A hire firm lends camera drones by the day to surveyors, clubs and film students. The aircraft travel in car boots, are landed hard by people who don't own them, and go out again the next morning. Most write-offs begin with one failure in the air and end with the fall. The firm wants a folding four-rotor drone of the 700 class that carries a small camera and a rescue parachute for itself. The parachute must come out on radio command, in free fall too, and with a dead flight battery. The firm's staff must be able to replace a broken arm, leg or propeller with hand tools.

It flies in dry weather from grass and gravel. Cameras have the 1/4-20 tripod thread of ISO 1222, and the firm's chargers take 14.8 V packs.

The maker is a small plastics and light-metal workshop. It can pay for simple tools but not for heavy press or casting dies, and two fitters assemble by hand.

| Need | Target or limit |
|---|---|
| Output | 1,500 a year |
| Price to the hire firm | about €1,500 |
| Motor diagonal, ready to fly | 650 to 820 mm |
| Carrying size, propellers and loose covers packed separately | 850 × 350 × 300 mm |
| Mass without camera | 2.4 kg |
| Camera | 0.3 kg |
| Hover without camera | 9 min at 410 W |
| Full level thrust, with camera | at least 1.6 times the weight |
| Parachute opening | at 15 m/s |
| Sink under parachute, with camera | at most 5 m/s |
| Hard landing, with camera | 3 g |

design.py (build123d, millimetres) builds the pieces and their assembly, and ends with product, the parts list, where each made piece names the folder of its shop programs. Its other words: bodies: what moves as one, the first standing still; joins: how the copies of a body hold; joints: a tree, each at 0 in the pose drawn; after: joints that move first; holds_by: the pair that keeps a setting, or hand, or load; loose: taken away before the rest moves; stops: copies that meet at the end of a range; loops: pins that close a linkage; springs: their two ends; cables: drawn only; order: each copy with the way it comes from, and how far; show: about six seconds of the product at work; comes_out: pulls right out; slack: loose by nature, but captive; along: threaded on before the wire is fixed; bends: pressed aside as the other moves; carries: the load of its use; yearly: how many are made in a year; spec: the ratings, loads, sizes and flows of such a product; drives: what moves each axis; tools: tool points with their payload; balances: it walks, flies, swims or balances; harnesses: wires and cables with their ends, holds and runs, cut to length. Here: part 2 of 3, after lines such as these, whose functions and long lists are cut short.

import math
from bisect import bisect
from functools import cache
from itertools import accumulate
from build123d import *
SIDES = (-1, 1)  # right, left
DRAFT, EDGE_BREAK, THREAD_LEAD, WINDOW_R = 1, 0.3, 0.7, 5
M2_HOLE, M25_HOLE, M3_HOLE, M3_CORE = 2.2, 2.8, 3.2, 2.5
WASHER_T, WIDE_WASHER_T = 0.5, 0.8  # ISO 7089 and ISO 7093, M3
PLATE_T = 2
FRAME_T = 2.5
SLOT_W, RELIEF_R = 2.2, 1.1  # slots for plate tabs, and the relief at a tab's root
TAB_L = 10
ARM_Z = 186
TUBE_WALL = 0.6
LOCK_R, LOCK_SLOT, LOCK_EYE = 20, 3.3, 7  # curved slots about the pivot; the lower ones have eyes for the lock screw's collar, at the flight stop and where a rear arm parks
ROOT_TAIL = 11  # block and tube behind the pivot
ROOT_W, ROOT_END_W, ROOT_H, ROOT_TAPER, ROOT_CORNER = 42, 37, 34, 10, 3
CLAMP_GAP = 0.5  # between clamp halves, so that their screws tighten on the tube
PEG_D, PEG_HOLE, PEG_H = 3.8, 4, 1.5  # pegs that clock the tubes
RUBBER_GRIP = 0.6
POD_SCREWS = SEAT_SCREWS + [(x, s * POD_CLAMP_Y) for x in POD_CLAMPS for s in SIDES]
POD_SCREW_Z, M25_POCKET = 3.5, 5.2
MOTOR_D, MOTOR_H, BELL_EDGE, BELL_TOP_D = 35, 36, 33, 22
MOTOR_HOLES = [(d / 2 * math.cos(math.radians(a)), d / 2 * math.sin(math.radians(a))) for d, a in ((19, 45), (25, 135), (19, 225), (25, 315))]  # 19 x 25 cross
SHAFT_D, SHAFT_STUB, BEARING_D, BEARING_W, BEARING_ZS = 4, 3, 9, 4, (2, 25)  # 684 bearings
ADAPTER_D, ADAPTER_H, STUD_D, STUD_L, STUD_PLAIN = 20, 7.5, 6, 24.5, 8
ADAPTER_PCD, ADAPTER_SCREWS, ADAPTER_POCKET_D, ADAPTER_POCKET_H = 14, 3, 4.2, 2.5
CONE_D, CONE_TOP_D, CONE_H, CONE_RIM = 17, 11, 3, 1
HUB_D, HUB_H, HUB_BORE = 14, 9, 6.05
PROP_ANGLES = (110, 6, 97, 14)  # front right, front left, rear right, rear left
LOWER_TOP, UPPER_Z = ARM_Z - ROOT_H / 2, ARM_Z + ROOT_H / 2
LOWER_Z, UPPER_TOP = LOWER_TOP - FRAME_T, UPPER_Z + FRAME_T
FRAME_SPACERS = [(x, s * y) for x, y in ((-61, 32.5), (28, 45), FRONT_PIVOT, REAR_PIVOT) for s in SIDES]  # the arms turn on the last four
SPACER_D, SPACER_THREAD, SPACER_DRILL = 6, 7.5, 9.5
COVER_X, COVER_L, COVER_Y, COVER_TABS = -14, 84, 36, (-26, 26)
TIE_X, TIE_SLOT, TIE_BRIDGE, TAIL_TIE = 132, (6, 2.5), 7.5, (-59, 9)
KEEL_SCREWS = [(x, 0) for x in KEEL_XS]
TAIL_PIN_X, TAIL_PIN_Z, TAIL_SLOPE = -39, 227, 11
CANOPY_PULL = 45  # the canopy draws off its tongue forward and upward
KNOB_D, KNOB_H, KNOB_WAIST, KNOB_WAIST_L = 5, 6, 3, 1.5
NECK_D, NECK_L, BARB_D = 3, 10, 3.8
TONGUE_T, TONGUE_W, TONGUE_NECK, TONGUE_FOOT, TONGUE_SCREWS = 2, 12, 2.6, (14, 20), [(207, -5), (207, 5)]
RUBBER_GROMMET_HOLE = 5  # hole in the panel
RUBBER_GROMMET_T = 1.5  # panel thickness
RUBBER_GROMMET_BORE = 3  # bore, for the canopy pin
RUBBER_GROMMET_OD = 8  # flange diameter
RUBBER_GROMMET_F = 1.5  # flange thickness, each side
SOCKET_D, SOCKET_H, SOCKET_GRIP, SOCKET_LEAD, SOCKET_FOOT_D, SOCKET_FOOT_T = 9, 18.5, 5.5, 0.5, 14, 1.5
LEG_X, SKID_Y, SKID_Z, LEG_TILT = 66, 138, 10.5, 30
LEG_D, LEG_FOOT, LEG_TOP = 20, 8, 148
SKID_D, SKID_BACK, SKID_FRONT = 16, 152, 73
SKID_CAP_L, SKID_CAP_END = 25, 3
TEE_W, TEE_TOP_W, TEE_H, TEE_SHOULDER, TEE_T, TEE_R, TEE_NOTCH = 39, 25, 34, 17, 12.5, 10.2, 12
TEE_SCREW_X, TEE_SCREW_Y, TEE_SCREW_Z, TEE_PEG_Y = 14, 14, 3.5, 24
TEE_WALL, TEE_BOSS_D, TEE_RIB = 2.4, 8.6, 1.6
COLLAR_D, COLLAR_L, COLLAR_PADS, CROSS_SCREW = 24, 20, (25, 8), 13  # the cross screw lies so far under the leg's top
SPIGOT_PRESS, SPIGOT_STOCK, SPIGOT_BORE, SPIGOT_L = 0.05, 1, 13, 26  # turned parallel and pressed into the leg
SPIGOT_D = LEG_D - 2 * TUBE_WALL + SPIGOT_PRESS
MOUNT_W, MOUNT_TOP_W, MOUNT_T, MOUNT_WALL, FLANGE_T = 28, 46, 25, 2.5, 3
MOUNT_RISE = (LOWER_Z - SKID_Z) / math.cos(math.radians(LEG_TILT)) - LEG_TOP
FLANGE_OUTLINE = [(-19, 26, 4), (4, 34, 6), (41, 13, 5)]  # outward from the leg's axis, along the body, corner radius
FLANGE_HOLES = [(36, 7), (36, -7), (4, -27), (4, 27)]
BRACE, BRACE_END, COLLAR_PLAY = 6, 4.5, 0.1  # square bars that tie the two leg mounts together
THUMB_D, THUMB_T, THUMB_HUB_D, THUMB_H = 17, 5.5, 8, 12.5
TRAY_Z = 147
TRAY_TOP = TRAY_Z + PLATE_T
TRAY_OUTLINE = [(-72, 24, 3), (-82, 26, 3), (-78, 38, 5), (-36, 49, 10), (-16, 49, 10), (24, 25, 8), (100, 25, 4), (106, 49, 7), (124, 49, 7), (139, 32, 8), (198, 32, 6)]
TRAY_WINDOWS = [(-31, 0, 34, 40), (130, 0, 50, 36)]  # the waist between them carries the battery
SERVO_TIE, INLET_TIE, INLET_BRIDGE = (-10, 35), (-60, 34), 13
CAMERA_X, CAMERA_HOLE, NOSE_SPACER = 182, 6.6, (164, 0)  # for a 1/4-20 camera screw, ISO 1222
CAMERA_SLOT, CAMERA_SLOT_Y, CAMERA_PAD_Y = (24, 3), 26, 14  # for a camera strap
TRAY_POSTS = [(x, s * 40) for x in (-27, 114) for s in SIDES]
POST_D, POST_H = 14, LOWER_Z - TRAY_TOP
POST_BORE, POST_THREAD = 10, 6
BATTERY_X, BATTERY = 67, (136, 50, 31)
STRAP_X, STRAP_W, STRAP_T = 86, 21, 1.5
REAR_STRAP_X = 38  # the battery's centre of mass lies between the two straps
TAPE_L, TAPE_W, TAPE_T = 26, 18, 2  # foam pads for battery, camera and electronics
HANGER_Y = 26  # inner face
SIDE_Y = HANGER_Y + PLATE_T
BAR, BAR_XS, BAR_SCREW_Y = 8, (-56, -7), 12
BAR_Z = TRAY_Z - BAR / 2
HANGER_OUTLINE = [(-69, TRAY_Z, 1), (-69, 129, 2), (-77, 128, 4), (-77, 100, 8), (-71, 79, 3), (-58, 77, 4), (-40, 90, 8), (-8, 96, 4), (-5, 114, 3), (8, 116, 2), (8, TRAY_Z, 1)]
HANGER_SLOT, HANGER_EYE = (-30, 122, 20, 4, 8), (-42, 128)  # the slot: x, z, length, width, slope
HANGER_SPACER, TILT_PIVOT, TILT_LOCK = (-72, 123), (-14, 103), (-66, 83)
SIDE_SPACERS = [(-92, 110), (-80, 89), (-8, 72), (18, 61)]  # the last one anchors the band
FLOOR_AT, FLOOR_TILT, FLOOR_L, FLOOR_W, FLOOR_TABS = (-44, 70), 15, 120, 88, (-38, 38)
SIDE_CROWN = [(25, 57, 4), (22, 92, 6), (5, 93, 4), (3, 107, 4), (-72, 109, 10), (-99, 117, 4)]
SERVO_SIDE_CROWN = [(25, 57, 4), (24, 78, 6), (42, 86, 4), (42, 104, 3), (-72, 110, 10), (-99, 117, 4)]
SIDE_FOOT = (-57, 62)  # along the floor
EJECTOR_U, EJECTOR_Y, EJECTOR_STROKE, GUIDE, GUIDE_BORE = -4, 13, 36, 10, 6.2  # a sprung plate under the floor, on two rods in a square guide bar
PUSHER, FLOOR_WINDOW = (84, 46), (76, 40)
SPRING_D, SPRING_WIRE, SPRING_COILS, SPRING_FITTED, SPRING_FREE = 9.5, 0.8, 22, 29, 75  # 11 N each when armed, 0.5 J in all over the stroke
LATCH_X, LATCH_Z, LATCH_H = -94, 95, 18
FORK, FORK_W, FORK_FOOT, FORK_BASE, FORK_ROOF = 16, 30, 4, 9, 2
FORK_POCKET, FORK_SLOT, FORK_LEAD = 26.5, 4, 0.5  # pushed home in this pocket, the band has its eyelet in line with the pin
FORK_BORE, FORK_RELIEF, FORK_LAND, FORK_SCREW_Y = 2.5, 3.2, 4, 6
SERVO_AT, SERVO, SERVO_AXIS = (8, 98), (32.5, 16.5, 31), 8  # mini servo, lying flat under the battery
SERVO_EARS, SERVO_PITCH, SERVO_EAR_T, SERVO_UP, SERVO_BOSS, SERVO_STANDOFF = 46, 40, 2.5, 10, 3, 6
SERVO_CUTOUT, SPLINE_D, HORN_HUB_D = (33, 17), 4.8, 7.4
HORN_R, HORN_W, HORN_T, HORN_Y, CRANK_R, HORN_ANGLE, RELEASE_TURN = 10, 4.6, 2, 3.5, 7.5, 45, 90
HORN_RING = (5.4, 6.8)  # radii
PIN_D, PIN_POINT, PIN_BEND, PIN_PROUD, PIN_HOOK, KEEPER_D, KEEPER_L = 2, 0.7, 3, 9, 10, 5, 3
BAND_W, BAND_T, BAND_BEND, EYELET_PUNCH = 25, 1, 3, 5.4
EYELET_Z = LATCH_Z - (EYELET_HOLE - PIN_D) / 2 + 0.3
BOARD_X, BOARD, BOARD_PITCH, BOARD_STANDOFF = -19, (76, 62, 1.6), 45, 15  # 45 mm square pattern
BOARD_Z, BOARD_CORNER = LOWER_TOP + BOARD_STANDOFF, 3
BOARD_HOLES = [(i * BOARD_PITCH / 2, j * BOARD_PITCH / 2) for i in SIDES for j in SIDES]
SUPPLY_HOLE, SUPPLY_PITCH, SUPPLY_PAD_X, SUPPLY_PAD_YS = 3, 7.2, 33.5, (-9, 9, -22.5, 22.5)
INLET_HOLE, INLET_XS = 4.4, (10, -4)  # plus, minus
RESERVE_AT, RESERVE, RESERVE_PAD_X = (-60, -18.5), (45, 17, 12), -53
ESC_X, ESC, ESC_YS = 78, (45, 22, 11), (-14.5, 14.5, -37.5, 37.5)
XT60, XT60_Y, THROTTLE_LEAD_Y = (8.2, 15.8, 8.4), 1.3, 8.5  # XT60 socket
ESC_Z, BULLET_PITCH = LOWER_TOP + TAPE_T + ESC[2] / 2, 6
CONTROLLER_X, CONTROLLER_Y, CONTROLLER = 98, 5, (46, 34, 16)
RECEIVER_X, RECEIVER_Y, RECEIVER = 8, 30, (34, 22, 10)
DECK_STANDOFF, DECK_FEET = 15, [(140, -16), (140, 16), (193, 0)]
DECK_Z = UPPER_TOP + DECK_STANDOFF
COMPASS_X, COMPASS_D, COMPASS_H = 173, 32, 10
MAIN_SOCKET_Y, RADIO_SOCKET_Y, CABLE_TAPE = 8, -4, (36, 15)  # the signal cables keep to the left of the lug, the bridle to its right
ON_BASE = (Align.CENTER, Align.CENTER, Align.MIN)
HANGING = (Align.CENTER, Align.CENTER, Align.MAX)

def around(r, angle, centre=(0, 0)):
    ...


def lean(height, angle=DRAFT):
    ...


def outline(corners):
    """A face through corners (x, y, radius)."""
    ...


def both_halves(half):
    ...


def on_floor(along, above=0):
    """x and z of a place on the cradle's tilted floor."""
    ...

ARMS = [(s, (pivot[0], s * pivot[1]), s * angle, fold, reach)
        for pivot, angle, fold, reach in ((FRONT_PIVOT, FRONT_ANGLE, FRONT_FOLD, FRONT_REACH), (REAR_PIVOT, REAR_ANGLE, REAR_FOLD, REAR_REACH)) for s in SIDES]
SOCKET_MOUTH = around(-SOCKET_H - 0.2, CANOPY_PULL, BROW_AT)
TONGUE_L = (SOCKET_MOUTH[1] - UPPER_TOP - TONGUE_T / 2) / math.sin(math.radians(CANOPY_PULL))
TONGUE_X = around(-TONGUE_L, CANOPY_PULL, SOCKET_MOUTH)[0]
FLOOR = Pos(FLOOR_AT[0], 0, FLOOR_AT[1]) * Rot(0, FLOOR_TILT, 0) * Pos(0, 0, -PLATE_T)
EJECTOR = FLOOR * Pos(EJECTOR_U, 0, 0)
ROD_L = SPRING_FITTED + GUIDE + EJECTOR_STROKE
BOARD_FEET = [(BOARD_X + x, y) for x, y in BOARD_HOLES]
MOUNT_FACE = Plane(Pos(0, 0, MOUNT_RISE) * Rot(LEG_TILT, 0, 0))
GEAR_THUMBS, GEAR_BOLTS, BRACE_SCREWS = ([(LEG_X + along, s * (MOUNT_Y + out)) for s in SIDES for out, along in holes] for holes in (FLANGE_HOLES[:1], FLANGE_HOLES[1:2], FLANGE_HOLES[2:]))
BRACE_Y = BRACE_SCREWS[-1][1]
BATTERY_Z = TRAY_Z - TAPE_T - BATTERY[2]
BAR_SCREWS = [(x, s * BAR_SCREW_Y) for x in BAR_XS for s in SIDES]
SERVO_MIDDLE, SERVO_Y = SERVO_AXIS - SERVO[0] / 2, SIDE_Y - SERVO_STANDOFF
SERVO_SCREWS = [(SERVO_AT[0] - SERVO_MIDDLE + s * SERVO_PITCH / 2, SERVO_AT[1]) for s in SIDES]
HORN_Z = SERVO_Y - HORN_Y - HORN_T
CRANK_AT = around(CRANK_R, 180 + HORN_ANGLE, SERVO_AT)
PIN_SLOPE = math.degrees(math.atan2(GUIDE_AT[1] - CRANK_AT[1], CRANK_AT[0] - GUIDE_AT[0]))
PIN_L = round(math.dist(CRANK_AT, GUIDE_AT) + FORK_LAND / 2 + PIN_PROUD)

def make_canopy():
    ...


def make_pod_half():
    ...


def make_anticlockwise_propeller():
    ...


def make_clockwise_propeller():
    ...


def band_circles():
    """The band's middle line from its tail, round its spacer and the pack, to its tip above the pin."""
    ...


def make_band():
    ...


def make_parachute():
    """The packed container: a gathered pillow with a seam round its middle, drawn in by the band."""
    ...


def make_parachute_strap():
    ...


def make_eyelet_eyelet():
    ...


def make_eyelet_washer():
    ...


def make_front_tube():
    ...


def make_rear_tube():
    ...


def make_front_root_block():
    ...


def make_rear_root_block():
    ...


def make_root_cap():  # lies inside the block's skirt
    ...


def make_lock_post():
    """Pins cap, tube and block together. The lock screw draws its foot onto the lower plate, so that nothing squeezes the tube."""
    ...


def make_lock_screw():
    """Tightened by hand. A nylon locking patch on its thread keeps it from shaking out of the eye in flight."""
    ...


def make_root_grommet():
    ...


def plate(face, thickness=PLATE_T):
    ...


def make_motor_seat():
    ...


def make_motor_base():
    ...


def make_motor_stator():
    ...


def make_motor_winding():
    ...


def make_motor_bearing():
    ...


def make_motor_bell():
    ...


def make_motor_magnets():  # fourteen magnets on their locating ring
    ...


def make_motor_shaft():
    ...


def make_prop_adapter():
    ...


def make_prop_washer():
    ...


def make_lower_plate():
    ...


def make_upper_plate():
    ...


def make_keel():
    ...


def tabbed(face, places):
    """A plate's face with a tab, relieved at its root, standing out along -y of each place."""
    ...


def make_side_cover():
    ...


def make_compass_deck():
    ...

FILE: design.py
def tapped_hole():
    """A blind M3 hole that runs down from its mouth."""
    with BuildPart() as hole:
        Cylinder(1.5, SPACER_THREAD, align=HANGING)
        Cylinder(M3_CORE / 2, SPACER_DRILL, align=HANGING)
    return hole.part


def make_spacer(length):
    with BuildPart() as spacer:
        Cylinder(SPACER_D / 2, length, align=ON_BASE)
        chamfer(spacer.edges().filter_by(GeomType.CIRCLE), EDGE_BREAK)
        hole = tapped_hole()
        with Locations(Pos(0, 0, length), Rot(180, 0, 0)):
            add(hole, mode=Mode.SUBTRACT)
    return spacer.part


def make_frame_spacer():
    return make_spacer(ROOT_H)


def make_hanger_spacer():
    return make_spacer(2 * HANGER_Y)


def make_cradle_spacer():
    return make_spacer(2 * SIDE_Y)


def make_nose_spacer():
    return make_spacer(POST_H)


def barb(neck, root):
    """Half width and height of a barb that leads in both ways, from its root on the neck to its tip."""
    return [(neck / 2, root), (BARB_D / 2, root + 1.5), (BARB_D / 2, root + 2.5), (neck / 2 - EDGE_BREAK, root + 4)]


def canopy_pin_profile():
    return [(KNOB_D / 2 - THREAD_LEAD, -KNOB_H), (KNOB_D / 2, THREAD_LEAD - KNOB_H), (KNOB_D / 2, 0), (NECK_D / 2, 0), *barb(NECK_D, NECK_L)]


def make_canopy_pin():
    with BuildPart() as pin:
        with BuildSketch(Plane.XZ):
            Polygon((0, -KNOB_H), *canopy_pin_profile(), (0, canopy_pin_profile()[-1][1]), align=None)
            with Locations((KNOB_D / 2, -KNOB_H / 2)):
                Rectangle(KNOB_D - KNOB_WAIST, KNOB_WAIST_L, align=(Align.CENTER, Align.MIN), mode=Mode.SUBTRACT)
        revolve(axis=Axis.Z)
    return pin.part


def tongue_edge():
    """Length from the bend and half width along the tongue's slanted blade."""
    return [(TONGUE_L, TONGUE_W / 2), (TONGUE_L, TONGUE_NECK / 2), *[(along, half) for half, along in barb(TONGUE_NECK, TONGUE_L + SOCKET_GRIP)]]


def make_canopy_tongue():
    knee = 2 * TONGUE_T
    with BuildPart() as tongue:
        with BuildLine(Plane.XZ):
            FilletPolyline((-knee, 0), (0, 0), around(knee, CANOPY_PULL), radius=1.5 * TONGUE_T)
        with BuildSketch(Plane.YZ.offset(-knee)):
            Rectangle(TONGUE_W, TONGUE_T)
        sweep()
        with BuildSketch():
            with Locations((-knee - TONGUE_FOOT[0] / 2, 0)):
                RectangleRounded(*TONGUE_FOOT, 3)
            with Locations(*[(x - TONGUE_X, y) for x, y in TONGUE_SCREWS]):
                Circle(M3_HOLE / 2, mode=Mode.SUBTRACT)
        with BuildSketch(Plane.XY.rotated((0, -CANOPY_PULL, 0))):
            add(outline(both_halves([(*p, 0) for p in [(knee, TONGUE_W / 2), *tongue_edge()]])))
        extrude(amount=TONGUE_T / 2, both=True)
    return tongue.part


def make_rubber_grommet_grommet():
    with BuildPart() as grommet:
        with Locations((0, 0, RUBBER_GROMMET_F / 2), (0, 0, -RUBBER_GROMMET_T - RUBBER_GROMMET_F / 2)):
            Cylinder(RUBBER_GROMMET_OD / 2, RUBBER_GROMMET_F)
        chamfer(grommet.edges().filter_by(GeomType.CIRCLE), 0.4 * RUBBER_GROMMET_F)  # rounded rims
        with Locations((0, 0, -RUBBER_GROMMET_T / 2)):
            Cylinder(RUBBER_GROMMET_HOLE / 2, RUBBER_GROMMET_T)  # the groove that the panel sits in
        Hole(RUBBER_GROMMET_BORE / 2)
    return grommet.part


def make_canopy_socket():
    high, grip, room = SOCKET_H, SOCKET_GRIP, BARB_D / 2 + 0.2
    with BuildPart() as socket:
        with BuildSketch(Plane.XZ):
            Polygon((NECK_D / 2 + SOCKET_LEAD, 0), (SOCKET_D / 2 - 0.4, 0), (SOCKET_D / 2, high - SOCKET_FOOT_T), (SOCKET_FOOT_D / 2, high - SOCKET_FOOT_T), (SOCKET_FOOT_D / 2, high),
                    (room + 0.2, high), (room, grip), (NECK_D / 2, grip), (NECK_D / 2, SOCKET_LEAD), align=None)
        revolve(axis=Axis.Z)
    return socket.part


# ---------------------------------------------------------------- landing gear

def make_leg():
    with BuildPart() as leg:
        with BuildSketch(Plane.XY.offset(LEG_FOOT)):
            Circle(LEG_D / 2)
            Circle(LEG_D / 2 - TUBE_WALL, mode=Mode.SUBTRACT)
        extrude(amount=LEG_TOP - LEG_FOOT)
        with Locations(Pos(0, 0, TEE_PEG_Y) * Rot(90, 0, 0)):
            Hole(PEG_HOLE / 2)
        with Locations(Pos(0, 0, LEG_TOP - CROSS_SCREW) * Rot(0, 90, 0)):
            Hole(M3_HOLE / 2)
    return leg.part


def make_skid():
    with BuildPart() as skid:
        with BuildSketch(Plane.YZ.offset(-SKID_BACK)):
            Circle(SKID_D / 2)
            Circle(SKID_D / 2 - TUBE_WALL, mode=Mode.SUBTRACT)
        extrude(amount=SKID_BACK + SKID_FRONT)
        with Locations(Rot(90, 0, 0)):
            Hole(PEG_HOLE / 2)
    return skid.part


def make_skid_cap():
    with BuildPart() as cap:
        with BuildSketch(Plane.XZ):
            add(outline([(0, 0, 0), (SKID_Z - 1, 0, 0), (SKID_Z, 8, 10), (SKID_Z, SKID_CAP_L, 4), (0, SKID_CAP_L, 0)]))
        revolve(axis=Axis.Z)
        Cylinder((SKID_D - RUBBER_GRIP) / 2, SKID_CAP_L - SKID_CAP_END, align=ON_BASE, mode=Mode.SUBTRACT)
        chamfer(cap.edges().group_by(Axis.Z)[0].sort_by(SortBy.LENGTH)[0], 0.5)
    return cap.part


def tee_body(wall=0.0):
    """Half a T-joint's faceted block, or the room in it: x along the skid, y up the leg."""
    split, face = CLAMP_GAP / 2 - wall, TEE_T - 1.15 * wall
    with BuildPart() as block:
        for y, half, facet in ((-TEE_R - 1, TEE_W / 2, 2.5), (TEE_SHOULDER, TEE_W / 2, 2.5), (TEE_H, TEE_TOP_W / 2, 5)):
            with BuildSketch(Plane.XZ.offset(-y)):
                side = [(half - wall, split), (half - wall - lean(face - facet - split, 2), face - facet), (half - wall - facet, face)]
                Polygon(*side, *[(-x, z) for x, z in side[::-1]], align=None)
        loft(ruled=True)
        with BuildSketch(Plane.YZ):
            with BuildLine():
                r, top = TEE_R - 1.2 * wall, TEE_H - wall - 0.1
                belly = ThreePointArc((-r, 0), around(r, 140), around(r, 100))
                Polyline(belly @ 1, (top - lean(TEE_T), (belly @ 1).Y + lean(top, 10)), (top + 0.1, -3), (-r, -3), belly @ 0)
            make_face()
        extrude(amount=TEE_W, both=True, mode=Mode.INTERSECT)
    return block.part


def tee_openings():
    """The pockets for screw heads or nuts, and the notch under the skid."""
    with BuildPart() as openings:
        with BuildSketch(Plane.XY.offset(TEE_SCREW_Z)):
            with Locations(*[(s * TEE_SCREW_X, TEE_SCREW_Y) for s in SIDES]):
                RegularPolygon(M25_POCKET / 2, 6, major_radius=False, rotation=30)
        extrude(amount=TEE_T, taper=-DRAFT)
        with BuildSketch():
            Polygon((-TEE_NOTCH / 2, -TEE_R - 1), (TEE_NOTCH / 2, -TEE_R - 1), (TEE_NOTCH / 2, -SKID_D / 2), (1, -4), (-1, -4), (-TEE_NOTCH / 2, -SKID_D / 2), align=None)
        extrude(amount=TEE_T, taper=-DRAFT)
    return openings.part


def make_tee_half():
    screws = [(s * TEE_SCREW_X, TEE_SCREW_Y) for s in SIDES]
    with BuildPart() as web:  # the screw bosses, which also cradle the leg's foot
        with BuildSketch(Plane.XY.offset(CLAMP_GAP / 2)):
            for x, y in screws:
                SlotCenterPoint((1.3 * x, y), (x, y), TEE_BOSS_D)
        extrude(amount=TEE_T, taper=-DRAFT)
        with BuildSketch(Plane.XY.offset(CLAMP_GAP / 2)):
            with Locations((0, TEE_SCREW_Y)):
                Rectangle(2 * TEE_SCREW_X, TEE_RIB)
        extrude(amount=TEE_T, taper=-DRAFT)
        add(tee_body(TEE_WALL / 2), mode=Mode.INTERSECT)
    with BuildPart() as tee:
        add(tee_body())
        add(tee_body(TEE_WALL), mode=Mode.SUBTRACT)
        add(web.part)
        Cylinder(SKID_D / 2, 2 * TEE_W, rotation=(0, 90, 0), mode=Mode.SUBTRACT)
        with BuildSketch(Plane.XZ.offset(0.3 - LEG_FOOT).rotated((2, 0, 0))):
            Circle(LEG_D / 2)
        extrude(amount=TEE_H, dir=(0, 1, 0), mode=Mode.SUBTRACT)
        with Locations((0, 0, SKID_D / 2 - PEG_H), (0, TEE_PEG_Y, LEG_D / 2 - PEG_H)):
            Cone(PEG_D / 2 - lean(PEG_H), PEG_D / 2 + lean(PEG_H), 2 * PEG_H, align=ON_BASE)
        add(tee_openings(), mode=Mode.SUBTRACT)
        with Locations(*screws):
            Hole(M25_HOLE / 2)
    return tee.part


def mount_body(wall=0.0):
    """The leg mount's tapered body, or the room in it: z up the leg from its top end."""
    with BuildPart() as taper:
        with BuildSketch(Plane.XY.offset(wall)):
            RectangleRounded(MOUNT_W - 1.5 * wall, MOUNT_T - 2 * wall, 10 - wall)
        with BuildSketch(Plane.XY.offset(MOUNT_RISE + 10 + wall)):
            RectangleRounded(MOUNT_TOP_W - 1.5 * wall, MOUNT_T + 2 - 2 * wall, 6 - wall)
        loft()
    return taper.part


def mount_moulding():
    slant = math.cos(math.radians(LEG_TILT))
    with BuildPart() as mount:
        extrude(Pos(0, 0, -5) * outline([(along, -out * slant, r) for out, along, r in both_halves(FLANGE_OUTLINE)]), amount=2 * MOUNT_RISE, taper=-DRAFT)
        split(bisect_by=MOUNT_FACE.offset(-FLANGE_T))
        add(mount_body())
        Cone((SPIGOT_D + SPIGOT_STOCK - lean(SPIGOT_L, 1.2)) / 2, (SPIGOT_D + SPIGOT_STOCK) / 2, SPIGOT_L, align=HANGING)  # enters the leg
        add(mount_body(MOUNT_WALL), mode=Mode.SUBTRACT)
        with Locations((0, 0, -SPIGOT_L)):
            Cone(SPIGOT_BORE / 2, SPIGOT_BORE / 2 + lean(SPIGOT_L), SPIGOT_L + MOUNT_WALL, align=ON_BASE, mode=Mode.SUBTRACT)
        split(bisect_by=MOUNT_FACE, keep=Keep.BOTTOM)
    return mount.part


def make_leg_mount():
    with BuildPart() as mount:
        add(mount_moulding())
        with BuildSketch(Plane.XZ):
            r = SPIGOT_D / 2
            Polygon((r, 0), (r, THREAD_LEAD - SPIGOT_L), (r - THREAD_LEAD, -SPIGOT_L), (r + SPIGOT_STOCK, -SPIGOT_L), (r + SPIGOT_STOCK, 0), align=None)
        revolve(axis=Axis.Z, mode=Mode.SUBTRACT)
        with Locations(MOUNT_FACE):
            with Locations(*[(along, -out) for out, along in FLANGE_HOLES]):
                Hole(M3_HOLE / 2, FLANGE_T + 1)
        with Locations(Pos(0, 0, -CROSS_SCREW) * Rot(0, 90, 0)):
            Hole(M3_HOLE / 2)
    return mount.part


def collar_moulding():
    with BuildPart() as collar:
        Cone(COLLAR_D / 2 + lean(COLLAR_L, 0.6), COLLAR_D / 2, COLLAR_L, align=ON_BASE)
        with BuildSketch():
            Rectangle(COLLAR_PADS[0] + 2 * lean(COLLAR_L - CROSS_SCREW, 0.6), COLLAR_PADS[1])
        extrude(amount=2 * (COLLAR_L - CROSS_SCREW), taper=0.6)
        Cone((LEG_D + COLLAR_PLAY) / 2 + lean(COLLAR_L, 0.55), (LEG_D + COLLAR_PLAY) / 2, COLLAR_L, align=ON_BASE, mode=Mode.SUBTRACT)
    return collar.part


def make_leg_collar():
    with BuildPart() as collar:
        add(collar_moulding())
        with Locations(Pos(0, 0, COLLAR_L - CROSS_SCREW) * Rot(0, 90, 0)):
            Hole(M3_HOLE / 2)
    return collar.part


def make_leg_brace():
    with BuildPart() as brace:
        Box(BRACE, round(2 * (BRACE_Y + BRACE_END)), BRACE, align=HANGING)
        with Locations(*[(0, s * BRACE_Y) for s in SIDES]):
            Hole(1.5)  # M3
    return brace.part


def make_thumb_nut():
    with BuildPart() as nut:
        with Locations((0, 0, THUMB_H)):
            Cylinder(THUMB_D / 2, THUMB_T, align=HANGING)  # knurled
        chamfer(nut.edges().filter_by(GeomType.CIRCLE), THREAD_LEAD)
        Cylinder(THUMB_HUB_D / 2, THUMB_H, align=ON_BASE)
        chamfer(nut.edges().sort_by(Axis.Z)[0], EDGE_BREAK)
        Hole(1.5)  # M3
    return nut.part


# ---------------------------------------------------------------- tray, cradle and release

def make_battery_tray():
    with BuildSketch() as face:
        add(outline(both_halves(TRAY_OUTLINE)))
        for x, y, length, width in TRAY_WINDOWS:
            with Locations((x, y)):
                RectangleRounded(length, width, WINDOW_R, mode=Mode.SUBTRACT)
        with Locations(*TRAY_POSTS, *BAR_SCREWS, NOSE_SPACER):
            Circle(M3_HOLE / 2, mode=Mode.SUBTRACT)
        with Locations((CAMERA_X, 0)):
            Circle(CAMERA_HOLE / 2, mode=Mode.SUBTRACT)
            with GridLocations(0, 2 * CAMERA_SLOT_Y, 1, 2):
                SlotOverall(*CAMERA_SLOT, mode=Mode.SUBTRACT)
        with Locations(*[(SERVO_TIE[0], SERVO_TIE[1] + s * TIE_BRIDGE / 2) for s in SIDES]):
            SlotOverall(*TIE_SLOT, mode=Mode.SUBTRACT)
        with Locations(*[(INLET_TIE[0] + s * INLET_BRIDGE / 2, INLET_TIE[1]) for s in SIDES]):
            SlotOverall(*TIE_SLOT, 90, mode=Mode.SUBTRACT)
    return plate(face.sketch)


def make_hanger_bar():
    with BuildPart() as bar:
        Box(BAR, 2 * HANGER_Y, BAR)
        hole = tapped_hole()
        with Locations(*[Pos(0, s * HANGER_Y, 0) * Rot(-90 * s, 0, 0) for s in SIDES]):
            add(hole, mode=Mode.SUBTRACT)
        with Locations(*[(0, s * BAR_SCREW_Y) for s in SIDES]):
            Hole(1.5)  # M3
    return bar.part


def make_hanger_plate():
    x, z, length, width, slope = HANGER_SLOT
    with BuildSketch() as face:
        add(outline(HANGER_OUTLINE))
        with Locations((x, z)):
            SlotOverall(length, width, slope, mode=Mode.SUBTRACT)
        with Locations(*[(x, BAR_Z) for x in BAR_XS], HANGER_SPACER, TILT_PIVOT, TILT_LOCK, HANGER_EYE):
            Circle(M3_HOLE / 2, mode=Mode.SUBTRACT)
        with Locations(on_floor(EJECTOR_U, SPRING_FITTED - PLATE_T + GUIDE / 2)):  # for the guide bar, which the cradle's sides shut in
            RectangleRounded(GUIDE + 2 * RELIEF_R, GUIDE + 0.1, RELIEF_R, -FLOOR_TILT, mode=Mode.SUBTRACT)
    return plate(face.sketch)


def cradle_side_face(crown):
    with BuildSketch() as face:
        add(tabbed(outline([(*on_floor(u), 1) for u in SIDE_FOOT] + crown), [Location(on_floor(u), -FLOOR_TILT) for u in FLOOR_TABS]))
        with Locations(*SIDE_SPACERS, TILT_PIVOT, TILT_LOCK):
            Circle(M3_HOLE / 2, mode=Mode.SUBTRACT)
        with Locations((LATCH_X, LATCH_Z)):
            SlotCenterToCenter(TAB_L, SLOT_W, 90, mode=Mode.SUBTRACT)
    return face.sketch


def make_right_cradle_side():
    return plate(cradle_side_face(SIDE_CROWN))


def make_left_cradle_side():
    with BuildSketch() as face:
        add(cradle_side_face(SERVO_SIDE_CROWN))
        with Locations((SERVO_AT[0] - SERVO_MIDDLE, SERVO_AT[1] + SERVO_CUTOUT[1] / 2)):  # open at the top: the servo drops in with its lead
            RectangleRounded(SERVO_CUTOUT[0], 2 * SERVO_CUTOUT[1], 1.2, mode=Mode.SUBTRACT)
        with Locations(*SERVO_SCREWS):
            Circle(M3_HOLE / 2, mode=Mode.SUBTRACT)
    return plate(face.sketch)


def make_cradle_floor():
    with BuildSketch() as face:
        RectangleRounded(FLOOR_L, FLOOR_W, WINDOW_R)
        with Locations((FLOOR_L / 2, 0)):  # the band's way down
            RectangleRounded(14, BAND_W + 5, 2, mode=Mode.SUBTRACT)
        with Locations((EJECTOR_U, 0)):  # the pusher closes this window
            RectangleRounded(*FLOOR_WINDOW, WINDOW_R, mode=Mode.SUBTRACT)
        with Locations(*[(u, s * (SIDE_Y + PLATE_T / 2)) for u in FLOOR_TABS for s in SIDES]):
            SlotCenterToCenter(TAB_L, SLOT_W, mode=Mode.SUBTRACT)
    return plate(face.sketch)


def make_pusher():
    with BuildSketch() as face:
        RectangleRounded(*PUSHER, 2 * WINDOW_R)
        with GridLocations(0, 2 * EJECTOR_Y, 1, 2):
            Circle(M3_HOLE / 2, mode=Mode.SUBTRACT)
    return plate(face.sketch)


def make_ejector_rod():
    return make_spacer(ROD_L)


def make_ejector_spring():
    return make_sleeve(SPRING_D, SPRING_D - 2 * SPRING_WIRE, SPRING_FITTED)


def make_ejector_guide():
    with BuildPart() as guide:
        Box(GUIDE, 2 * SIDE_Y, GUIDE, align=ON_BASE)
        with GridLocations(0, 2 * EJECTOR_Y, 1, 2):
            Hole(GUIDE_BORE / 2)
    return guide.part


def make_latch_plate():
    with BuildSketch() as face:
        RectangleRounded(LATCH_H, 2 * SIDE_Y, 1)
        with GridLocations(0, FORK_SCREW_Y, 1, 3):  # the fork's screws, and the pin between them
            Circle(M3_HOLE / 2, mode=Mode.SUBTRACT)
    return plate(tabbed(face.sketch, [Location((0, s * SIDE_Y), 90 + 90 * s) for s in SIDES]))


def make_latch_fork():
    with BuildPart() as fork:
        with Locations((0, 0, -FORK_FOOT)):
            Box(FORK, FORK_W, FORK, align=(Align.MAX, Align.CENTER, Align.MIN))
        with BuildSketch(Plane.XY.offset(-FORK_FOOT)):
            with Locations((-FORK_BASE - FORK_SLOT / 2, 0)):
                SlotOverall(FORK_POCKET, FORK_SLOT, 90)
        extrude(amount=FORK - FORK_ROOF, mode=Mode.SUBTRACT)
        chamfer(fork.faces().sort_by(Axis.Z)[0].inner_wires()[0].edges(), FORK_LEAD)
        with Locations(Plane.YZ):
            CounterBoreHole(FORK_BORE / 2, FORK_RELIEF / 2, FORK_BASE - FORK_LAND)  # with room for the pin's swing
            with Locations(*[(s * FORK_SCREW_Y, 0) for s in SIDES]):
                Hole(1.5, FORK_BASE)  # M3
    return fork.part


def make_release_pin():
    with BuildPart() as pin:
        with BuildLine():
            FilletPolyline((-PIN_L, 0), (0, 0), (0, PIN_HOOK), radius=PIN_BEND)
        with BuildSketch(Plane.YZ.offset(-PIN_L)):
            Circle(PIN_D / 2)
        sweep()
        chamfer([pin.edges().sort_by(Axis.X)[0], pin.edges().sort_by(Axis.Y)[-1]], PIN_POINT)
    return pin.part


def make_sleeve(d, bore, length):
    """A washer, round spacer or collar, or the room that a coil spring takes."""
    with BuildPart() as sleeve:
        Cylinder(d / 2, length, align=ON_BASE)
        Hole(bore / 2)
    return sleeve.part


def make_servo_case():
    length, width, height = SERVO
    with BuildPart() as case:
        with BuildSketch(Plane.XY.offset(SERVO_UP)):
            with Locations((0, SERVO_MIDDLE)):
                RectangleRounded(width, length, 1.5)
        extrude(amount=-height)
        with BuildSketch():
            with Locations((0, SERVO_MIDDLE)):
                RectangleRounded(width - 2, SERVO_EARS, 2)
                with GridLocations(0, SERVO_PITCH, 1, 2):
                    Circle(M3_HOLE / 2, mode=Mode.SUBTRACT)
        extrude(amount=SERVO_EAR_T)
        with Locations((0, 0, SERVO_UP)):
            Cylinder(SPLINE_D, SERVO_BOSS, align=ON_BASE)
            Cylinder(SPLINE_D / 2 + 0.05, 2 * SERVO_BOSS, mode=Mode.SUBTRACT)
    return case.part


def make_servo_output():
    with BuildPart() as output:
        with Locations((0, 0, HORN_Z)):
            Cylinder(SPLINE_D / 2, HORN_Z - SERVO_UP + SERVO_BOSS - 0.1, align=HANGING)
            Hole(1, 5)
    return output.part

def make_servo_horn():
    with BuildPart() as horn:
        with BuildSketch(Plane.XY.offset(HORN_Z)):
            Circle(HORN_RING[1])
            Circle(HORN_RING[0], mode=Mode.SUBTRACT)
            for angle in (HORN_ANGLE, HORN_ANGLE + 90):
                RectangleRounded(2 * HORN_R, HORN_W, 2, angle)
        extrude(amount=HORN_T)
        with Locations((0, 0, HORN_Z + HORN_T)):
            Cylinder(HORN_HUB_D / 2, HORN_T + SERVO_BOSS, align=HANGING)
            Hole(M2_HOLE / 2)
            with PolarLocations(CRANK_R, 4, HORN_ANGLE):
                Hole(PIN_D / 2 + 0.05)
        with Locations((0, 0, HORN_Z)):  # splined bore
            Cylinder(SPLINE_D / 2, SERVO_BOSS, align=HANGING, mode=Mode.SUBTRACT)
    return horn.part


def make_tray_post():
    with BuildPart() as post:
        Cylinder(POST_D / 2, POST_H, align=ON_BASE)
        chamfer(post.edges().filter_by(GeomType.CIRCLE), EDGE_BREAK)
        Cylinder(POST_BORE / 2, POST_H - POST_THREAD, align=ON_BASE, mode=Mode.SUBTRACT)
        Hole(1.5)  # M3
    return post.part


# ---------------------------------------------------------------- electrics

def case(size, corner, edge):
    with BuildPart() as box:
        with BuildSketch():
            RectangleRounded(size[0], size[1], corner)
        extrude(amount=size[2])
        fillet(box.edges().filter_by(Plane.XY), edge)
    return box.part


def make_battery():
    return case(BATTERY, 4, 2.5)


def make_reserve_battery():
    return case(RESERVE, 3, 2)


def make_battery_strap():
    high = TRAY_TOP - BATTERY_Z
    with BuildPart() as strap:
        with BuildSketch(Plane.YZ):
            with Locations((0, high / 2)):
                RectangleRounded(BATTERY[1] + 2 * STRAP_T, high + 2 * STRAP_T, STRAP_T + 0.5)
                Rectangle(BATTERY[1], high, mode=Mode.SUBTRACT)
            with Locations((0, -1.5 * STRAP_T)):  # the hook-and-loop lap
                Rectangle(BATTERY[1] - 6, STRAP_T)
        extrude(amount=STRAP_W / 2, both=True)
    return strap.part


def make_foam_pad():
    with BuildPart() as pad:
        with BuildSketch():
            RectangleRounded(TAPE_L, TAPE_W, 2)
        extrude(amount=TAPE_T)
    return pad.part


def make_power_board():
    with BuildPart() as board:
        with BuildSketch():
            RectangleRounded(BOARD[0], BOARD[1], BOARD_CORNER)
            with Locations(*BOARD_HOLES):
                Circle(M3_HOLE / 2, mode=Mode.SUBTRACT)
            with Locations(*[(SUPPLY_PAD_X, y + s * SUPPLY_PITCH / 2) for y in SUPPLY_PAD_YS for s in SIDES]):
                Circle(SUPPLY_HOLE / 2, mode=Mode.SUBTRACT)
            with Locations(*[(x, 0) for x in INLET_XS]):
                Circle(INLET_HOLE / 2, mode=Mode.SUBTRACT)
        extrude(amount=BOARD[2])
    return board.part


def make_speed_controller():
    with BuildPart() as controller:
        add(case(ESC, 1.5, 1))
        with BuildSketch(Plane.YZ.offset(ESC[0] / 2)):  # 3.5 mm bullet sockets
            with Locations(*[(k * BULLET_PITCH, ESC[2] / 2) for k in (-1, 0, 1)]):
                Circle(1.75)
        extrude(amount=-7, mode=Mode.SUBTRACT)
        with Locations(((XT60[0] - ESC[0]) / 2, XT60_Y, ESC[2] / 2)):
            Box(*XT60, mode=Mode.SUBTRACT)
            with GridLocations(0, SUPPLY_PITCH, 1, 2):
                Cylinder(1.75, XT60[0], rotation=(0, 90, 0))
    return controller.part


def make_cased_unit(size, sockets):
    """A cased board with JST GH sockets (end, y, pins) in its end faces."""
    with BuildPart() as unit:
        add(case(size, 3, 1))
        for end, y, pins in sockets:
            with Locations((end * size[0] / 2, y, size[2] / 2)):
                Box(6.4, 1.25 * pins + 1.7, 4.6, mode=Mode.SUBTRACT)
    return unit.part


def make_flight_controller():
    return make_cased_unit(CONTROLLER, [(-1, MAIN_SOCKET_Y, 8), (1, 0, 6)])


def make_receiver():
    return make_cased_unit(RECEIVER, [(-1, RADIO_SOCKET_Y, 4)])


def make_compass():
    with BuildPart() as puck:
        Cylinder(COMPASS_D / 2, COMPASS_H, align=ON_BASE)
        fillet(puck.edges().sort_by(Axis.Z)[-1], 3)
    return puck.part


# ---------------------------------------------------------------- fasteners

def make_cap_screw(d, length):  # ISO 4762
    head, key = {2: (3.8, 1.5), 2.5: (4.5, 2), 3: (5.5, 2.5)}[d]
    with BuildPart() as screw:
        Cylinder(head / 2, d, align=ON_BASE)
        Cylinder(d / 2, length, align=HANGING)
        with BuildSketch(Plane.XY.offset(d)):
            RegularPolygon(key / 2, 6, major_radius=False)
        extrude(amount=-d / 2, mode=Mode.SUBTRACT)
    return screw.part


def make_button_screw(length):  # ISO 7380 M3
    with BuildPart() as screw:
        with BuildSketch(Plane.XZ):
            Polygon((0, -length), (1.5, -length), (1.5, 0), (2.85, 0), (2.85, 0.3), (2.3, 1.1), (1.3, 1.65), (0, 1.65), align=None)
        revolve(axis=Axis.Z)
        with BuildSketch(Plane.XY.offset(1.65)):
            RegularPolygon(1, 6, major_radius=False)
        extrude(amount=-1.1, mode=Mode.SUBTRACT)
    return screw.part


def make_nut(d, flats, height, insert=0.0):
    with BuildPart() as nut:
        with BuildSketch():
            RegularPolygon(flats / 2, 6, major_radius=False)
        extrude(amount=height)
        if insert:
            Cylinder(flats / 2 - 0.2, height + insert, align=ON_BASE)
        Hole(d / 2)
    return nut.part


# ---------------------------------------------------------------- places

FLIP, TO_RIGHT, TO_NOSE = Rot(180, 0, 0), Rot(90, 0, 0), Rot(0, 90, 0)
ARM_NAMES = ("front right", "front left", "rear right", "rear left")
ROOTS = [Pos(*pivot, ARM_Z) * Rot(0, 0, angle) for _, pivot, angle, _, _ in ARMS]
PODS = [root * Pos(arm[4], 0, 0) * Rot(0, 0, 180) for root, arm in zip(ROOTS, ARMS)]
MOTORS = [pod * Pos(0, 0, PLATE_T / 2) for pod in PODS]
ROTORS = [Pos(motor.position) * Rot(0, 0, angle) for motor, angle in zip(MOTORS, PROP_ANGLES)]
HUBS = [rotor * Pos(0, 0, MOTOR_H + ADAPTER_H) for rotor in ROTORS]
GEARS = [Pos(LEG_X, s * SKID_Y, SKID_Z) * Rot(s * LEG_TILT, 0, 0) for s in SIDES]
LEGS = [gear * Rot(0, 0, 90 + 90 * s) for gear, s in zip(GEARS, SIDES)]  # -y points outward
TEES = [leg * TO_RIGHT for leg in LEGS]
SERVO_PLACE = Pos(SERVO_AT[0], SERVO_Y, SERVO_AT[1]) * TO_RIGHT * Rot(0, 0, 90)
PIN_PLACE = Pos(CRANK_AT[0], 0, CRANK_AT[1]) * Rot(0, PIN_SLOPE, 0)
LATCH = Pos(LATCH_X - PLATE_T / 2, 0, LATCH_Z)
SOCKETS = [Pos(TAIL_PIN_X, 0, UPPER_TOP + SOCKET_H) * FLIP, Pos(SOCKET_MOUTH[0], 0, SOCKET_MOUTH[1]) * Rot(0, 90 - CANOPY_PULL, 0)]
LOCKS = [root * Pos(LOCK_R, 0, -ROOT_H / 2) for root in ROOTS]
RODS = [EJECTOR * Pos(0, s * EJECTOR_Y, 0) for s in SIDES]
GRIPS = [Pos(*p, TRAY_Z - TAPE_T) for p in ((REAR_STRAP_X, 0), (STRAP_X, 0), (CAMERA_X, -CAMERA_PAD_Y), (CAMERA_X, CAMERA_PAD_Y))]
BUFFER = Pos(BAR_XS[1] + BAR / 2, 0, TRAY_Z - TAPE_W / 2) * TO_NOSE * Rot(0, 0, 90)  # between the battery's end and the hanger bar
PADS = [(ESC_X, y, LOWER_TOP) for y in ESC_YS] + [(CONTROLLER_X, CONTROLLER_Y, UPPER_TOP), (RECEIVER_X, RECEIVER_Y, UPPER_TOP), (COMPASS_X, 0, DECK_Z + PLATE_T),
                                                   (RESERVE_PAD_X, RESERVE_AT[1], UPPER_Z - TAPE_T)]
THUMBS = [Pos(*p, z) * FLIP for places, z in ((GEAR_THUMBS, LOWER_Z - FLANGE_T), (TRAY_POSTS, TRAY_Z)) for p in places]
EYE = Pos(band_circles()[-1][0] + BAND_T / 2, 0, EYELET_Z) * TO_NOSE  # the domed flange faces the pin and leads it in
WASHERED = [TILT_PIVOT, SIDE_SPACERS[2]]
HANGER_SCREWED = [(x, BAR_Z) for x in BAR_XS] + [HANGER_SPACER]


def upright(inner, side):
    """The place of a plate that stands along the body with its inner face so far from the middle."""
    return Pos(0, side * inner + PLATE_T * (side > 0), 0) * TO_RIGHT


def sideways(at, y, side):
    """A place on one side of the cradle whose z points outward."""
    return Pos(at[0], side * y, at[1]) * Rot(-90 * side, 0, 0)


if __name__ == "__main__":
    cover, frame_spacer, socket, pad = make_side_cover(), make_frame_spacer(), make_canopy_socket(), make_foam_pad()
    front_tube, rear_tube, front_block, rear_block = make_front_tube(), make_rear_tube(), make_front_root_block(), make_rear_root_block()
    root_cap, root_grommet, pod_half, seat = make_root_cap(), make_root_grommet(), make_pod_half(), make_motor_seat()
    base, stator, winding, bearing = make_motor_base(), make_motor_stator(), make_motor_winding(), make_motor_bearing()
    bell, magnets, shaft, adapter, cone = make_motor_bell(), make_motor_magnets(), make_motor_shaft(), make_prop_adapter(), make_prop_washer()
    anticlockwise, clockwise = make_anticlockwise_propeller(), make_clockwise_propeller()
    leg, skid, skid_cap, tee_half, mount, collar = make_leg(), make_skid(), make_skid_cap(), make_tee_half(), make_leg_mount(), make_leg_collar()
    thumb_nut, post, brace, bar, hanger = make_thumb_nut(), make_tray_post(), make_leg_brace(), make_hanger_bar(), make_hanger_plate()
    hanger_spacer, cradle_spacer, speed_controller = make_hanger_spacer(), make_cradle_spacer(), make_speed_controller()
    button = {length: make_button_screw(length) for length in (6, 8, 10, 12, 16, 30)}
    lock_post, lock_screw, rod, spring, strap = make_lock_post(), make_lock_screw(), make_ejector_rod(), make_ejector_spring(), make_battery_strap()
    clamp_screw, adapter_screw, cross_screw = make_cap_screw(2.5, 10), make_cap_screw(2, 8), make_cap_screw(3, 30)
    clamp_nut, lock_nut, prop_nut = make_nut(2.5, 5, 2), make_nut(3, 5.5, 2.4, 1.6), make_nut(6, 10, 5.2, 1.8)
    washer, wide_washer = make_sleeve(7, M3_HOLE, WASHER_T), make_sleeve(9, M3_HOLE, WIDE_WASHER_T)
    standoff, servo_spacer = make_sleeve(SPACER_D, 3, BOARD_STANDOFF), make_sleeve(SPACER_D, M3_HOLE, SERVO_STANDOFF)
    assembly = Compound(children=[
        Pos(0, 0, LOWER_Z) * make_lower_plate(),  # Lower plate-1
        Pos(0, 0, UPPER_Z) * make_upper_plate(),  # Upper plate-1
        *[Pos(*p, LOWER_TOP) * frame_spacer for p in FRAME_SPACERS],  # Frame spacer
        *[Pos(*p, LOWER_Z) * FLIP * button[8] for p in FRAME_SPACERS + BOARD_FEET],  # Lower screw
        Location() * make_keel(),  # Keel-1
        *[Pos(*p, LOWER_Z) * FLIP * wide_washer for p in KEEL_SCREWS],  # Keel washer
        *[Pos(*p, LOWER_Z - WIDE_WASHER_T) * FLIP * button[10] for p in KEEL_SCREWS],  # Keel screw
        *[Pos(*p, UPPER_TOP) * button[8] for p in FRAME_SPACERS + KEEL_SCREWS],  # Upper screw
        *[Pos(COVER_X, s * COVER_Y + PLATE_T / 2, ARM_Z) * TO_RIGHT * cover for s in SIDES],  # Side cover
        *[root * front_tube for root in ROOTS[:2]],  # Front tube
        *[root * rear_tube for root in ROOTS[2:]],  # Rear tube
        *[root * front_block for root in ROOTS[:2]],  # Front root block
        *[root * rear_block for root in ROOTS[2:]],  # Rear root block
        *[root * root_cap for root in ROOTS],  # Root cap
        *[root * Pos(-ROOT_TAIL, 0, 0) * Rot(90 - 90 * arm[0], 0, 0) * TO_NOSE * root_grommet for root, arm in zip(ROOTS, ARMS)],  # Root grommet
        *[place * lock_post for place in LOCKS],  # Lock post
        *[place * Pos(0, 0, -FRAME_T) * lock_screw for place in LOCKS],  # Lock screw
        *[pod * Rot(turn, 0, 0) * pod_half for pod in PODS for turn in (180, 0)],  # Pod half
        *[pod * Pos(*p, POD_SCREW_Z) * clamp_screw for pod in PODS for p in POD_SCREWS],  # Pod screw
        *[pod * Pos(*p, -POD_SCREW_Z) * FLIP * clamp_nut for pod in PODS for p in POD_SCREWS],  # Pod nut
        *[pod * Pos(0, 0, -PLATE_T / 2) * seat for pod in PODS],  # Motor seat
        *[motor * Pos(*p, -PLATE_T) * FLIP * button[6] for motor in MOTORS for p in MOTOR_HOLES],  # Motor screw
        *[motor * base for motor in MOTORS],  # Motor base
        *[motor * stator for motor in MOTORS],  # Motor stator
        *[motor * winding for motor in MOTORS],  # Motor winding
        *[motor * Pos(0, 0, z) * bearing for motor in MOTORS for z in BEARING_ZS],  # Motor bearing
        *[rotor * bell for rotor in ROTORS],  # Motor bell
        *[rotor * magnets for rotor in ROTORS],  # Motor magnets
        *[rotor * shaft for rotor in ROTORS],  # Motor shaft
        *[rotor * Pos(0, 0, MOTOR_H) * adapter for rotor in ROTORS],  # Prop adapter
        *[hub * Pos(*around(ADAPTER_PCD / 2, k * 360 / ADAPTER_SCREWS), -ADAPTER_POCKET_H) * adapter_screw for hub in HUBS for k in range(ADAPTER_SCREWS)],  # Adapter screw
        HUBS[0] * anticlockwise,  # Front right propeller-1
        HUBS[1] * clockwise,  # Front left propeller-1
        HUBS[2] * clockwise,  # Rear right propeller-1
        HUBS[3] * anticlockwise,  # Rear left propeller-1
        *[hub * Pos(0, 0, HUB_H) * cone for hub in HUBS],  # Prop washer
        *[hub * Pos(0, 0, HUB_H + CONE_H) * prop_nut for hub in HUBS],  # Prop nut
        Location() * make_canopy(),  # Canopy-1
        Pos(TAIL_PIN_X, 0, TAIL_PIN_Z) * Rot(0, -TAIL_SLOPE, 0) * make_rubber_grommet_grommet(),  # Canopy grommet-1
        *[place * socket for place in SOCKETS],  # Canopy socket
        Pos(TAIL_PIN_X, 0, TAIL_PIN_Z + RUBBER_GROMMET_F) * FLIP * make_canopy_pin(),  # Canopy pin-1
        Pos(TONGUE_X, 0, UPPER_TOP + TONGUE_T / 2) * make_canopy_tongue(),  # Canopy tongue-1
        *[Pos(*p, UPPER_TOP + TONGUE_T) * button[10] for p in TONGUE_SCREWS],  # Tongue screw
        *[Pos(*p, UPPER_Z) * FLIP * lock_nut for p in TONGUE_SCREWS],  # Tongue nut
        *[gear * skid for gear in GEARS],  # Skid
        *[gear * Rot(0, 90 * s, 0) * Pos(0, 0, end + SKID_CAP_END - SKID_CAP_L) * skid_cap for gear in GEARS for s, end in zip(SIDES, (SKID_BACK, SKID_FRONT))],  # Skid cap
        *[place * leg for place in LEGS],  # Leg
        *[tee * Rot(0, turn, 0) * tee_half for tee in TEES for turn in (180, 0)],  # Tee half
        *[tee * Pos(s * TEE_SCREW_X, TEE_SCREW_Y, TEE_SCREW_Z) * clamp_screw for tee in TEES for s in SIDES],  # Tee screw
        *[tee * Pos(s * TEE_SCREW_X, TEE_SCREW_Y, -TEE_SCREW_Z) * Rot(180, 0, 30) * clamp_nut for tee in TEES for s in SIDES],  # Tee nut
        *[place * Pos(0, 0, LEG_TOP - COLLAR_L) * collar for place in LEGS],  # Leg collar
        *[place * Pos(0, 0, LEG_TOP) * mount for place in LEGS],  # Leg mount
        *[gear * Pos(COLLAR_PADS[0] / 2, 0, LEG_TOP - CROSS_SCREW) * TO_NOSE * cross_screw for gear in GEARS],  # Cross screw
        *[gear * Pos(-COLLAR_PADS[0] / 2, 0, LEG_TOP - CROSS_SCREW) * TO_NOSE * FLIP * lock_nut for gear in GEARS],  # Cross nut
        *[Pos(x, 0, LOWER_Z - FLANGE_T) * brace for x, _ in BRACE_SCREWS[:2]],  # Leg brace
        *[Pos(*p, LOWER_TOP) * button[10] for p in GEAR_BOLTS + BRACE_SCREWS],  # Gear screw
        *[Pos(*p, LOWER_Z - FLANGE_T) * FLIP * lock_nut for p in GEAR_BOLTS],  # Gear nut
        *[Pos(*p, LOWER_TOP) * button[12] for p in GEAR_THUMBS],  # Gear stud screw
        *[place * washer for place in THUMBS],  # Wave washer
        *[place * Pos(0, 0, WASHER_T) * thumb_nut for place in THUMBS],  # Thumb nut
        *[Pos(*p, TRAY_TOP) * post for p in TRAY_POSTS],  # Tray post
        *[Pos(*p, LOWER_TOP) * button[30] for p in TRAY_POSTS],  # Post screw
        Pos(*NOSE_SPACER, TRAY_TOP) * make_nose_spacer(),  # Nose spacer-1
        *[Pos(*NOSE_SPACER) * end * button[8] for end in (Pos(0, 0, LOWER_TOP), Pos(0, 0, TRAY_Z) * FLIP)],  # Nose screw
        Pos(0, 0, TRAY_Z) * make_battery_tray(),  # Battery tray-1
        Pos(BATTERY_X, 0, BATTERY_Z) * make_battery(),  # Battery-1
        Pos(STRAP_X, 0, BATTERY_Z) * strap,  # Battery strap-1
        Pos(REAR_STRAP_X, 0, BATTERY_Z) * strap,  # Rear strap-1
        Pos(*RESERVE_AT, UPPER_Z - TAPE_T - RESERVE[2]) * make_reserve_battery(),  # Reserve battery-1
        *[Pos(x, 0, BAR_Z) * bar for x in BAR_XS],  # Hanger bar
        *[Pos(*p, TRAY_TOP) * button[8] for p in BAR_SCREWS],  # Tray screw
        *[upright(HANGER_Y, s) * hanger for s in SIDES],  # Hanger plate
        *[sideways(p, -HANGER_Y, 1) * hanger_spacer for p in (HANGER_SPACER, TILT_PIVOT, TILT_LOCK)],  # Hanger spacer
        *[sideways(p, SIDE_Y, s) * button[8] for s in SIDES for p in HANGER_SCREWED],  # Hanger screw
        upright(SIDE_Y, -1) * make_right_cradle_side(),  # Right cradle side-1
        upright(SIDE_Y, 1) * make_left_cradle_side(),  # Left cradle side-1
        *[sideways(p, -SIDE_Y, 1) * cradle_spacer for p in SIDE_SPACERS],  # Cradle spacer
        *[sideways(p, SIDE_Y + PLATE_T, s) * wide_washer for s in SIDES for p in WASHERED],  # Cradle washer
        *[sideways(p, SIDE_Y + PLATE_T + WIDE_WASHER_T * (p in WASHERED), s) * button[8] for s in SIDES for p in SIDE_SPACERS],  # Cradle screw
        *[sideways(p, SIDE_Y + PLATE_T + WIDE_WASHER_T * (p in WASHERED), s) * button[10] for s in SIDES for p in (TILT_PIVOT, TILT_LOCK)],  # Tilt screw
        FLOOR * make_cradle_floor(),  # Cradle floor-1
        EJECTOR * Pos(0, 0, SPRING_FITTED) * make_ejector_guide(),  # Ejector guide-1
        EJECTOR * Pos(0, 0, -PLATE_T) * make_pusher(),  # Pusher-1
        *[place * rod for place in RODS],  # Ejector rod
        *[place * spring for place in RODS],  # Ejector spring
        *[place * Pos(0, 0, ROD_L) * wide_washer for place in RODS],  # Stop washer
        *[place * Pos(0, 0, -PLATE_T) * FLIP * button[8] for place in RODS],  # Pusher screw
        *[place * Pos(0, 0, ROD_L + WIDE_WASHER_T) * button[6] for place in RODS],  # Stop screw
        LATCH * TO_NOSE * make_latch_plate(),  # Latch plate-1
        LATCH * make_latch_fork(),  # Latch fork-1
        *[LATCH * Pos(PLATE_T, s * FORK_SCREW_Y, 0) * TO_NOSE * button[8] for s in SIDES],  # Fork screw
        PIN_PLACE * make_release_pin(),  # Release pin-1
        sideways(CRANK_AT, HORN_Y + HORN_T + 0.3, 1) * make_sleeve(KEEPER_D, PIN_D, KEEPER_L),  # Pin keeper-1
        SERVO_PLACE * make_servo_case(),  # Servo case-1
        SERVO_PLACE * make_servo_output(),  # Servo output-1
        SERVO_PLACE * make_servo_horn(),  # Servo horn-1
        SERVO_PLACE * Pos(0, 0, HORN_Z + HORN_T) * make_cap_screw(2, 6),  # Horn screw-1
        *[sideways(p, SERVO_Y, 1) * servo_spacer for p in SERVO_SCREWS],  # Servo spacer
        *[sideways(p, SIDE_Y + PLATE_T, 1) * button[16] for p in SERVO_SCREWS],  # Servo screw
        *[sideways(p, SERVO_EAR_T - SERVO_Y, -1) * lock_nut for p in SERVO_SCREWS],  # Servo nut
        Location() * make_parachute(),  # Parachute-1
        Location() * make_parachute_strap(),  # Parachute strap-1
        Location() * make_band(),  # Retaining band-1
        EYE * make_eyelet_eyelet(),  # Eyelet-1
        EYE * make_eyelet_washer(),  # Eyelet washer-1
        *[Pos(*p, z) * standoff for places, z in ((BOARD_FEET, LOWER_TOP), (DECK_FEET, UPPER_TOP)) for p in places],  # Standoff
        Pos(BOARD_X, 0, BOARD_Z) * make_power_board(),  # Power board-1
        *[Pos(*p, BOARD_Z + BOARD[2]) * button[6] for p in BOARD_FEET],  # Board screw
        *[Pos(p) * pad for p in PADS],  # Foam pad
        *[place * pad for place in GRIPS + [BUFFER]],  # Grip pad
        *[Pos(ESC_X, y, ESC_Z) * Rot(180 * (y > 0), 0, 0) * Pos(0, 0, -ESC[2] / 2) * speed_controller for y in ESC_YS],  # Speed controller
        Pos(CONTROLLER_X, CONTROLLER_Y, UPPER_TOP + TAPE_T) * make_flight_controller(),  # Flight controller-1
        Pos(RECEIVER_X, RECEIVER_Y, UPPER_TOP + TAPE_T) * make_receiver(),  # Receiver-1
        Pos(0, 0, DECK_Z) * make_compass_deck(),  # Compass deck-1
        *[Pos(*p) * end * button[8] for end in (Pos(0, 0, UPPER_Z) * FLIP, Pos(0, 0, DECK_Z + PLATE_T)) for p in DECK_FEET],  # Deck screw
        Pos(COMPASS_X, 0, DECK_Z + PLATE_T + TAPE_T) * make_compass(),  # Compass-1
    ])


# ---------------------------------------------------------------- product

UP, DOWN, NOSE, TAIL, LEFT, RIGHT = [0, 0, 1], [0, 0, -1], [1, 0, 0], [-1, 0, 0], [0, 1, 0], [0, -1, 0]
TUBES = ["Front tube-1", "Front tube-2", "Rear tube-1", "Rear tube-2"]
BLOCKS = ["Front root block-1", "Front root block-2", "Rear root block-1", "Rear root block-2"]
PROPELLERS = [f"{name.capitalize()} propeller-1" for name in ARM_NAMES]
MOTOR_NAME = "brushless outrunner motor 2814, 800 KV, 14.8 V 25 A, shaft 4, N42SH magnets"
SERVO_NAME = "hobby servo mini 31 g, metal gears, ball bearing, 5 V 0.45 N m"
EYELET_NAME, WIDE_WASHER_NAME = "eyelet with washer 5 mm, rim 9.5, brass", "large or penny washer ISO7093 M3, 9 x 0.8, zinc steel"
PARACHUTE_NAME = "rescue parachute 2.5 m2 with 300 mm strap, packed in its fabric container"
LAMINATE, NYLON, ALLOY, TUBE_ALLOY, SCREW_STEEL = "phenolic laminate", "PA6-GF30", "aluminium 6061-T6", "aluminium 7075-T6", "free-cutting steel 11SMnPb30"
CARBON, WHITE, RED = "#1b1c1e plastic", "white plastic", "#a8203c anodised"
MOTOR_AMPS, PHASE_AMPS, PEAK_AMPS = (8.5, 8.5, 7.5, 7.5), (9.7, 9.7, 8.8, 8.8), 22  # in hover with the camera, where the front pair carries 52%; at full throttle, for seconds


def copies(name, count, batch=0):
    return [f"{name}-{batch * count + k + 1}" for k in range(count)]


def spot(place, x=0, y=0, z=0):
    return [round(v, 3) for v in (place * Pos(x, y, z)).position]


def way(place, x=0, y=0, z=0):
    return [round(v, 6) for v in (place * Pos(x, y, z)).position - place.position]


def put(names, direction=None, travel=40, **more):
    return {"put": [names] if isinstance(names, str) else names, **({"from": direction, "travel": travel} if direction else {}), **more}


def thread(d, start, end, male=False):
    return {"male": male, "d": d, "pitch": {2: 0.4, 3: 0.5, 6: 1}[d], "from": list(start), "to": list(end)}


def spacer_threads(length):
    return [thread(3, (0, 0, 0), (0, 0, SPACER_THREAD)), thread(3, (0, 0, length), (0, 0, length - SPACER_THREAD))]


def made(name, material, finish, folder=None, **more):
    return {name: {"folder": folder or name.lower().replace(" ", "_"), "material": material, "finish": finish, **more}}


def bought(name, sold_as, material, finish, grams, **more):
    return {name: {"bought": sold_as, "material": material, "finish": finish, "grams": grams, **more}}


def standard(size, *names, finish="stainless steel"):
    return {name: {"bought": size, "finish": finish} for name in names}


def motor_fixed(i):
    return [f"Motor {part}-{i + 1}" for part in ("base", "stator", "winding")] + copies("Motor bearing", 2, i)


def motor_turning(i):
    return [f"Motor {part}-{i + 1}" for part in ("bell", "magnets", "shaft")]


def arm_body(i):
    return [TUBES[i], BLOCKS[i], f"Root cap-{i + 1}", f"Root grommet-{i + 1}", f"Lock post-{i + 1}",
            *copies("Pod half", 2, i), *copies("Pod screw", len(POD_SCREWS), i), *copies("Pod nut", len(POD_SCREWS), i), f"Motor seat-{i + 1}",
            *copies("Motor screw", 4, i), *motor_fixed(i)]


def rotor_body(i):
    return [*motor_turning(i), f"Prop adapter-{i + 1}", *copies("Adapter screw", ADAPTER_SCREWS, i), PROPELLERS[i], f"Prop washer-{i + 1}", f"Prop nut-{i + 1}"]


def arm_steps(i):
    name, (lower, upper) = ARM_NAMES[i], copies("Pod half", 2, i)
    drive = [put(motor_fixed(i) + motor_turning(i)), put(f"Motor seat-{i + 1}", DOWN), put(copies("Motor screw", 4, i), DOWN),
             put(f"Prop adapter-{i + 1}", UP), put(copies("Adapter screw", ADAPTER_SCREWS, i), UP)]
    pod = [put(lower, DOWN), put(TUBES[i], UP, 90), put(upper, UP, 90), put(copies("Pod nut", len(POD_SCREWS), i), DOWN), put(copies("Pod screw", len(POD_SCREWS), i), UP, 80)]
    root = [put(f"Root grommet-{i + 1}", way(ROOTS[i], -1)), put(f"Root cap-{i + 1}", DOWN), put(BLOCKS[i], UP, 90), put(f"Lock post-{i + 1}", DOWN, 50)]
    return [{"group": f"{name} arm", "steps": drive + pod + root}, put(f"@{name} arm", UP, 100), put(f"Lock screw-{i + 1}", DOWN)]


def gear_steps(i):
    name, out, along, up = ("right gear", "left gear")[i], way(TEES[i], z=1), way(GEARS[i], 1), way(GEARS[i], z=1)
    inward, (inner, outer), (rear_cap, front_cap) = [-v for v in out], copies("Tee half", 2, i), copies("Skid cap", 2, i)
    return [{"group": name, "steps": [
        put(inner), put(f"Skid-{i + 1}", out), put(f"Leg-{i + 1}", out), put(outer, out), put(copies("Tee nut", 2, i), inward), put(copies("Tee screw", 2, i), out),
        put(rear_cap, TAIL), put(front_cap, NOSE), put(f"Leg collar-{i + 1}", up), put(f"Leg mount-{i + 1}", up),
        put(f"Cross screw-{i + 1}", along), put(f"Cross nut-{i + 1}", TAIL)]}, put("@" + name, DOWN, 60)]
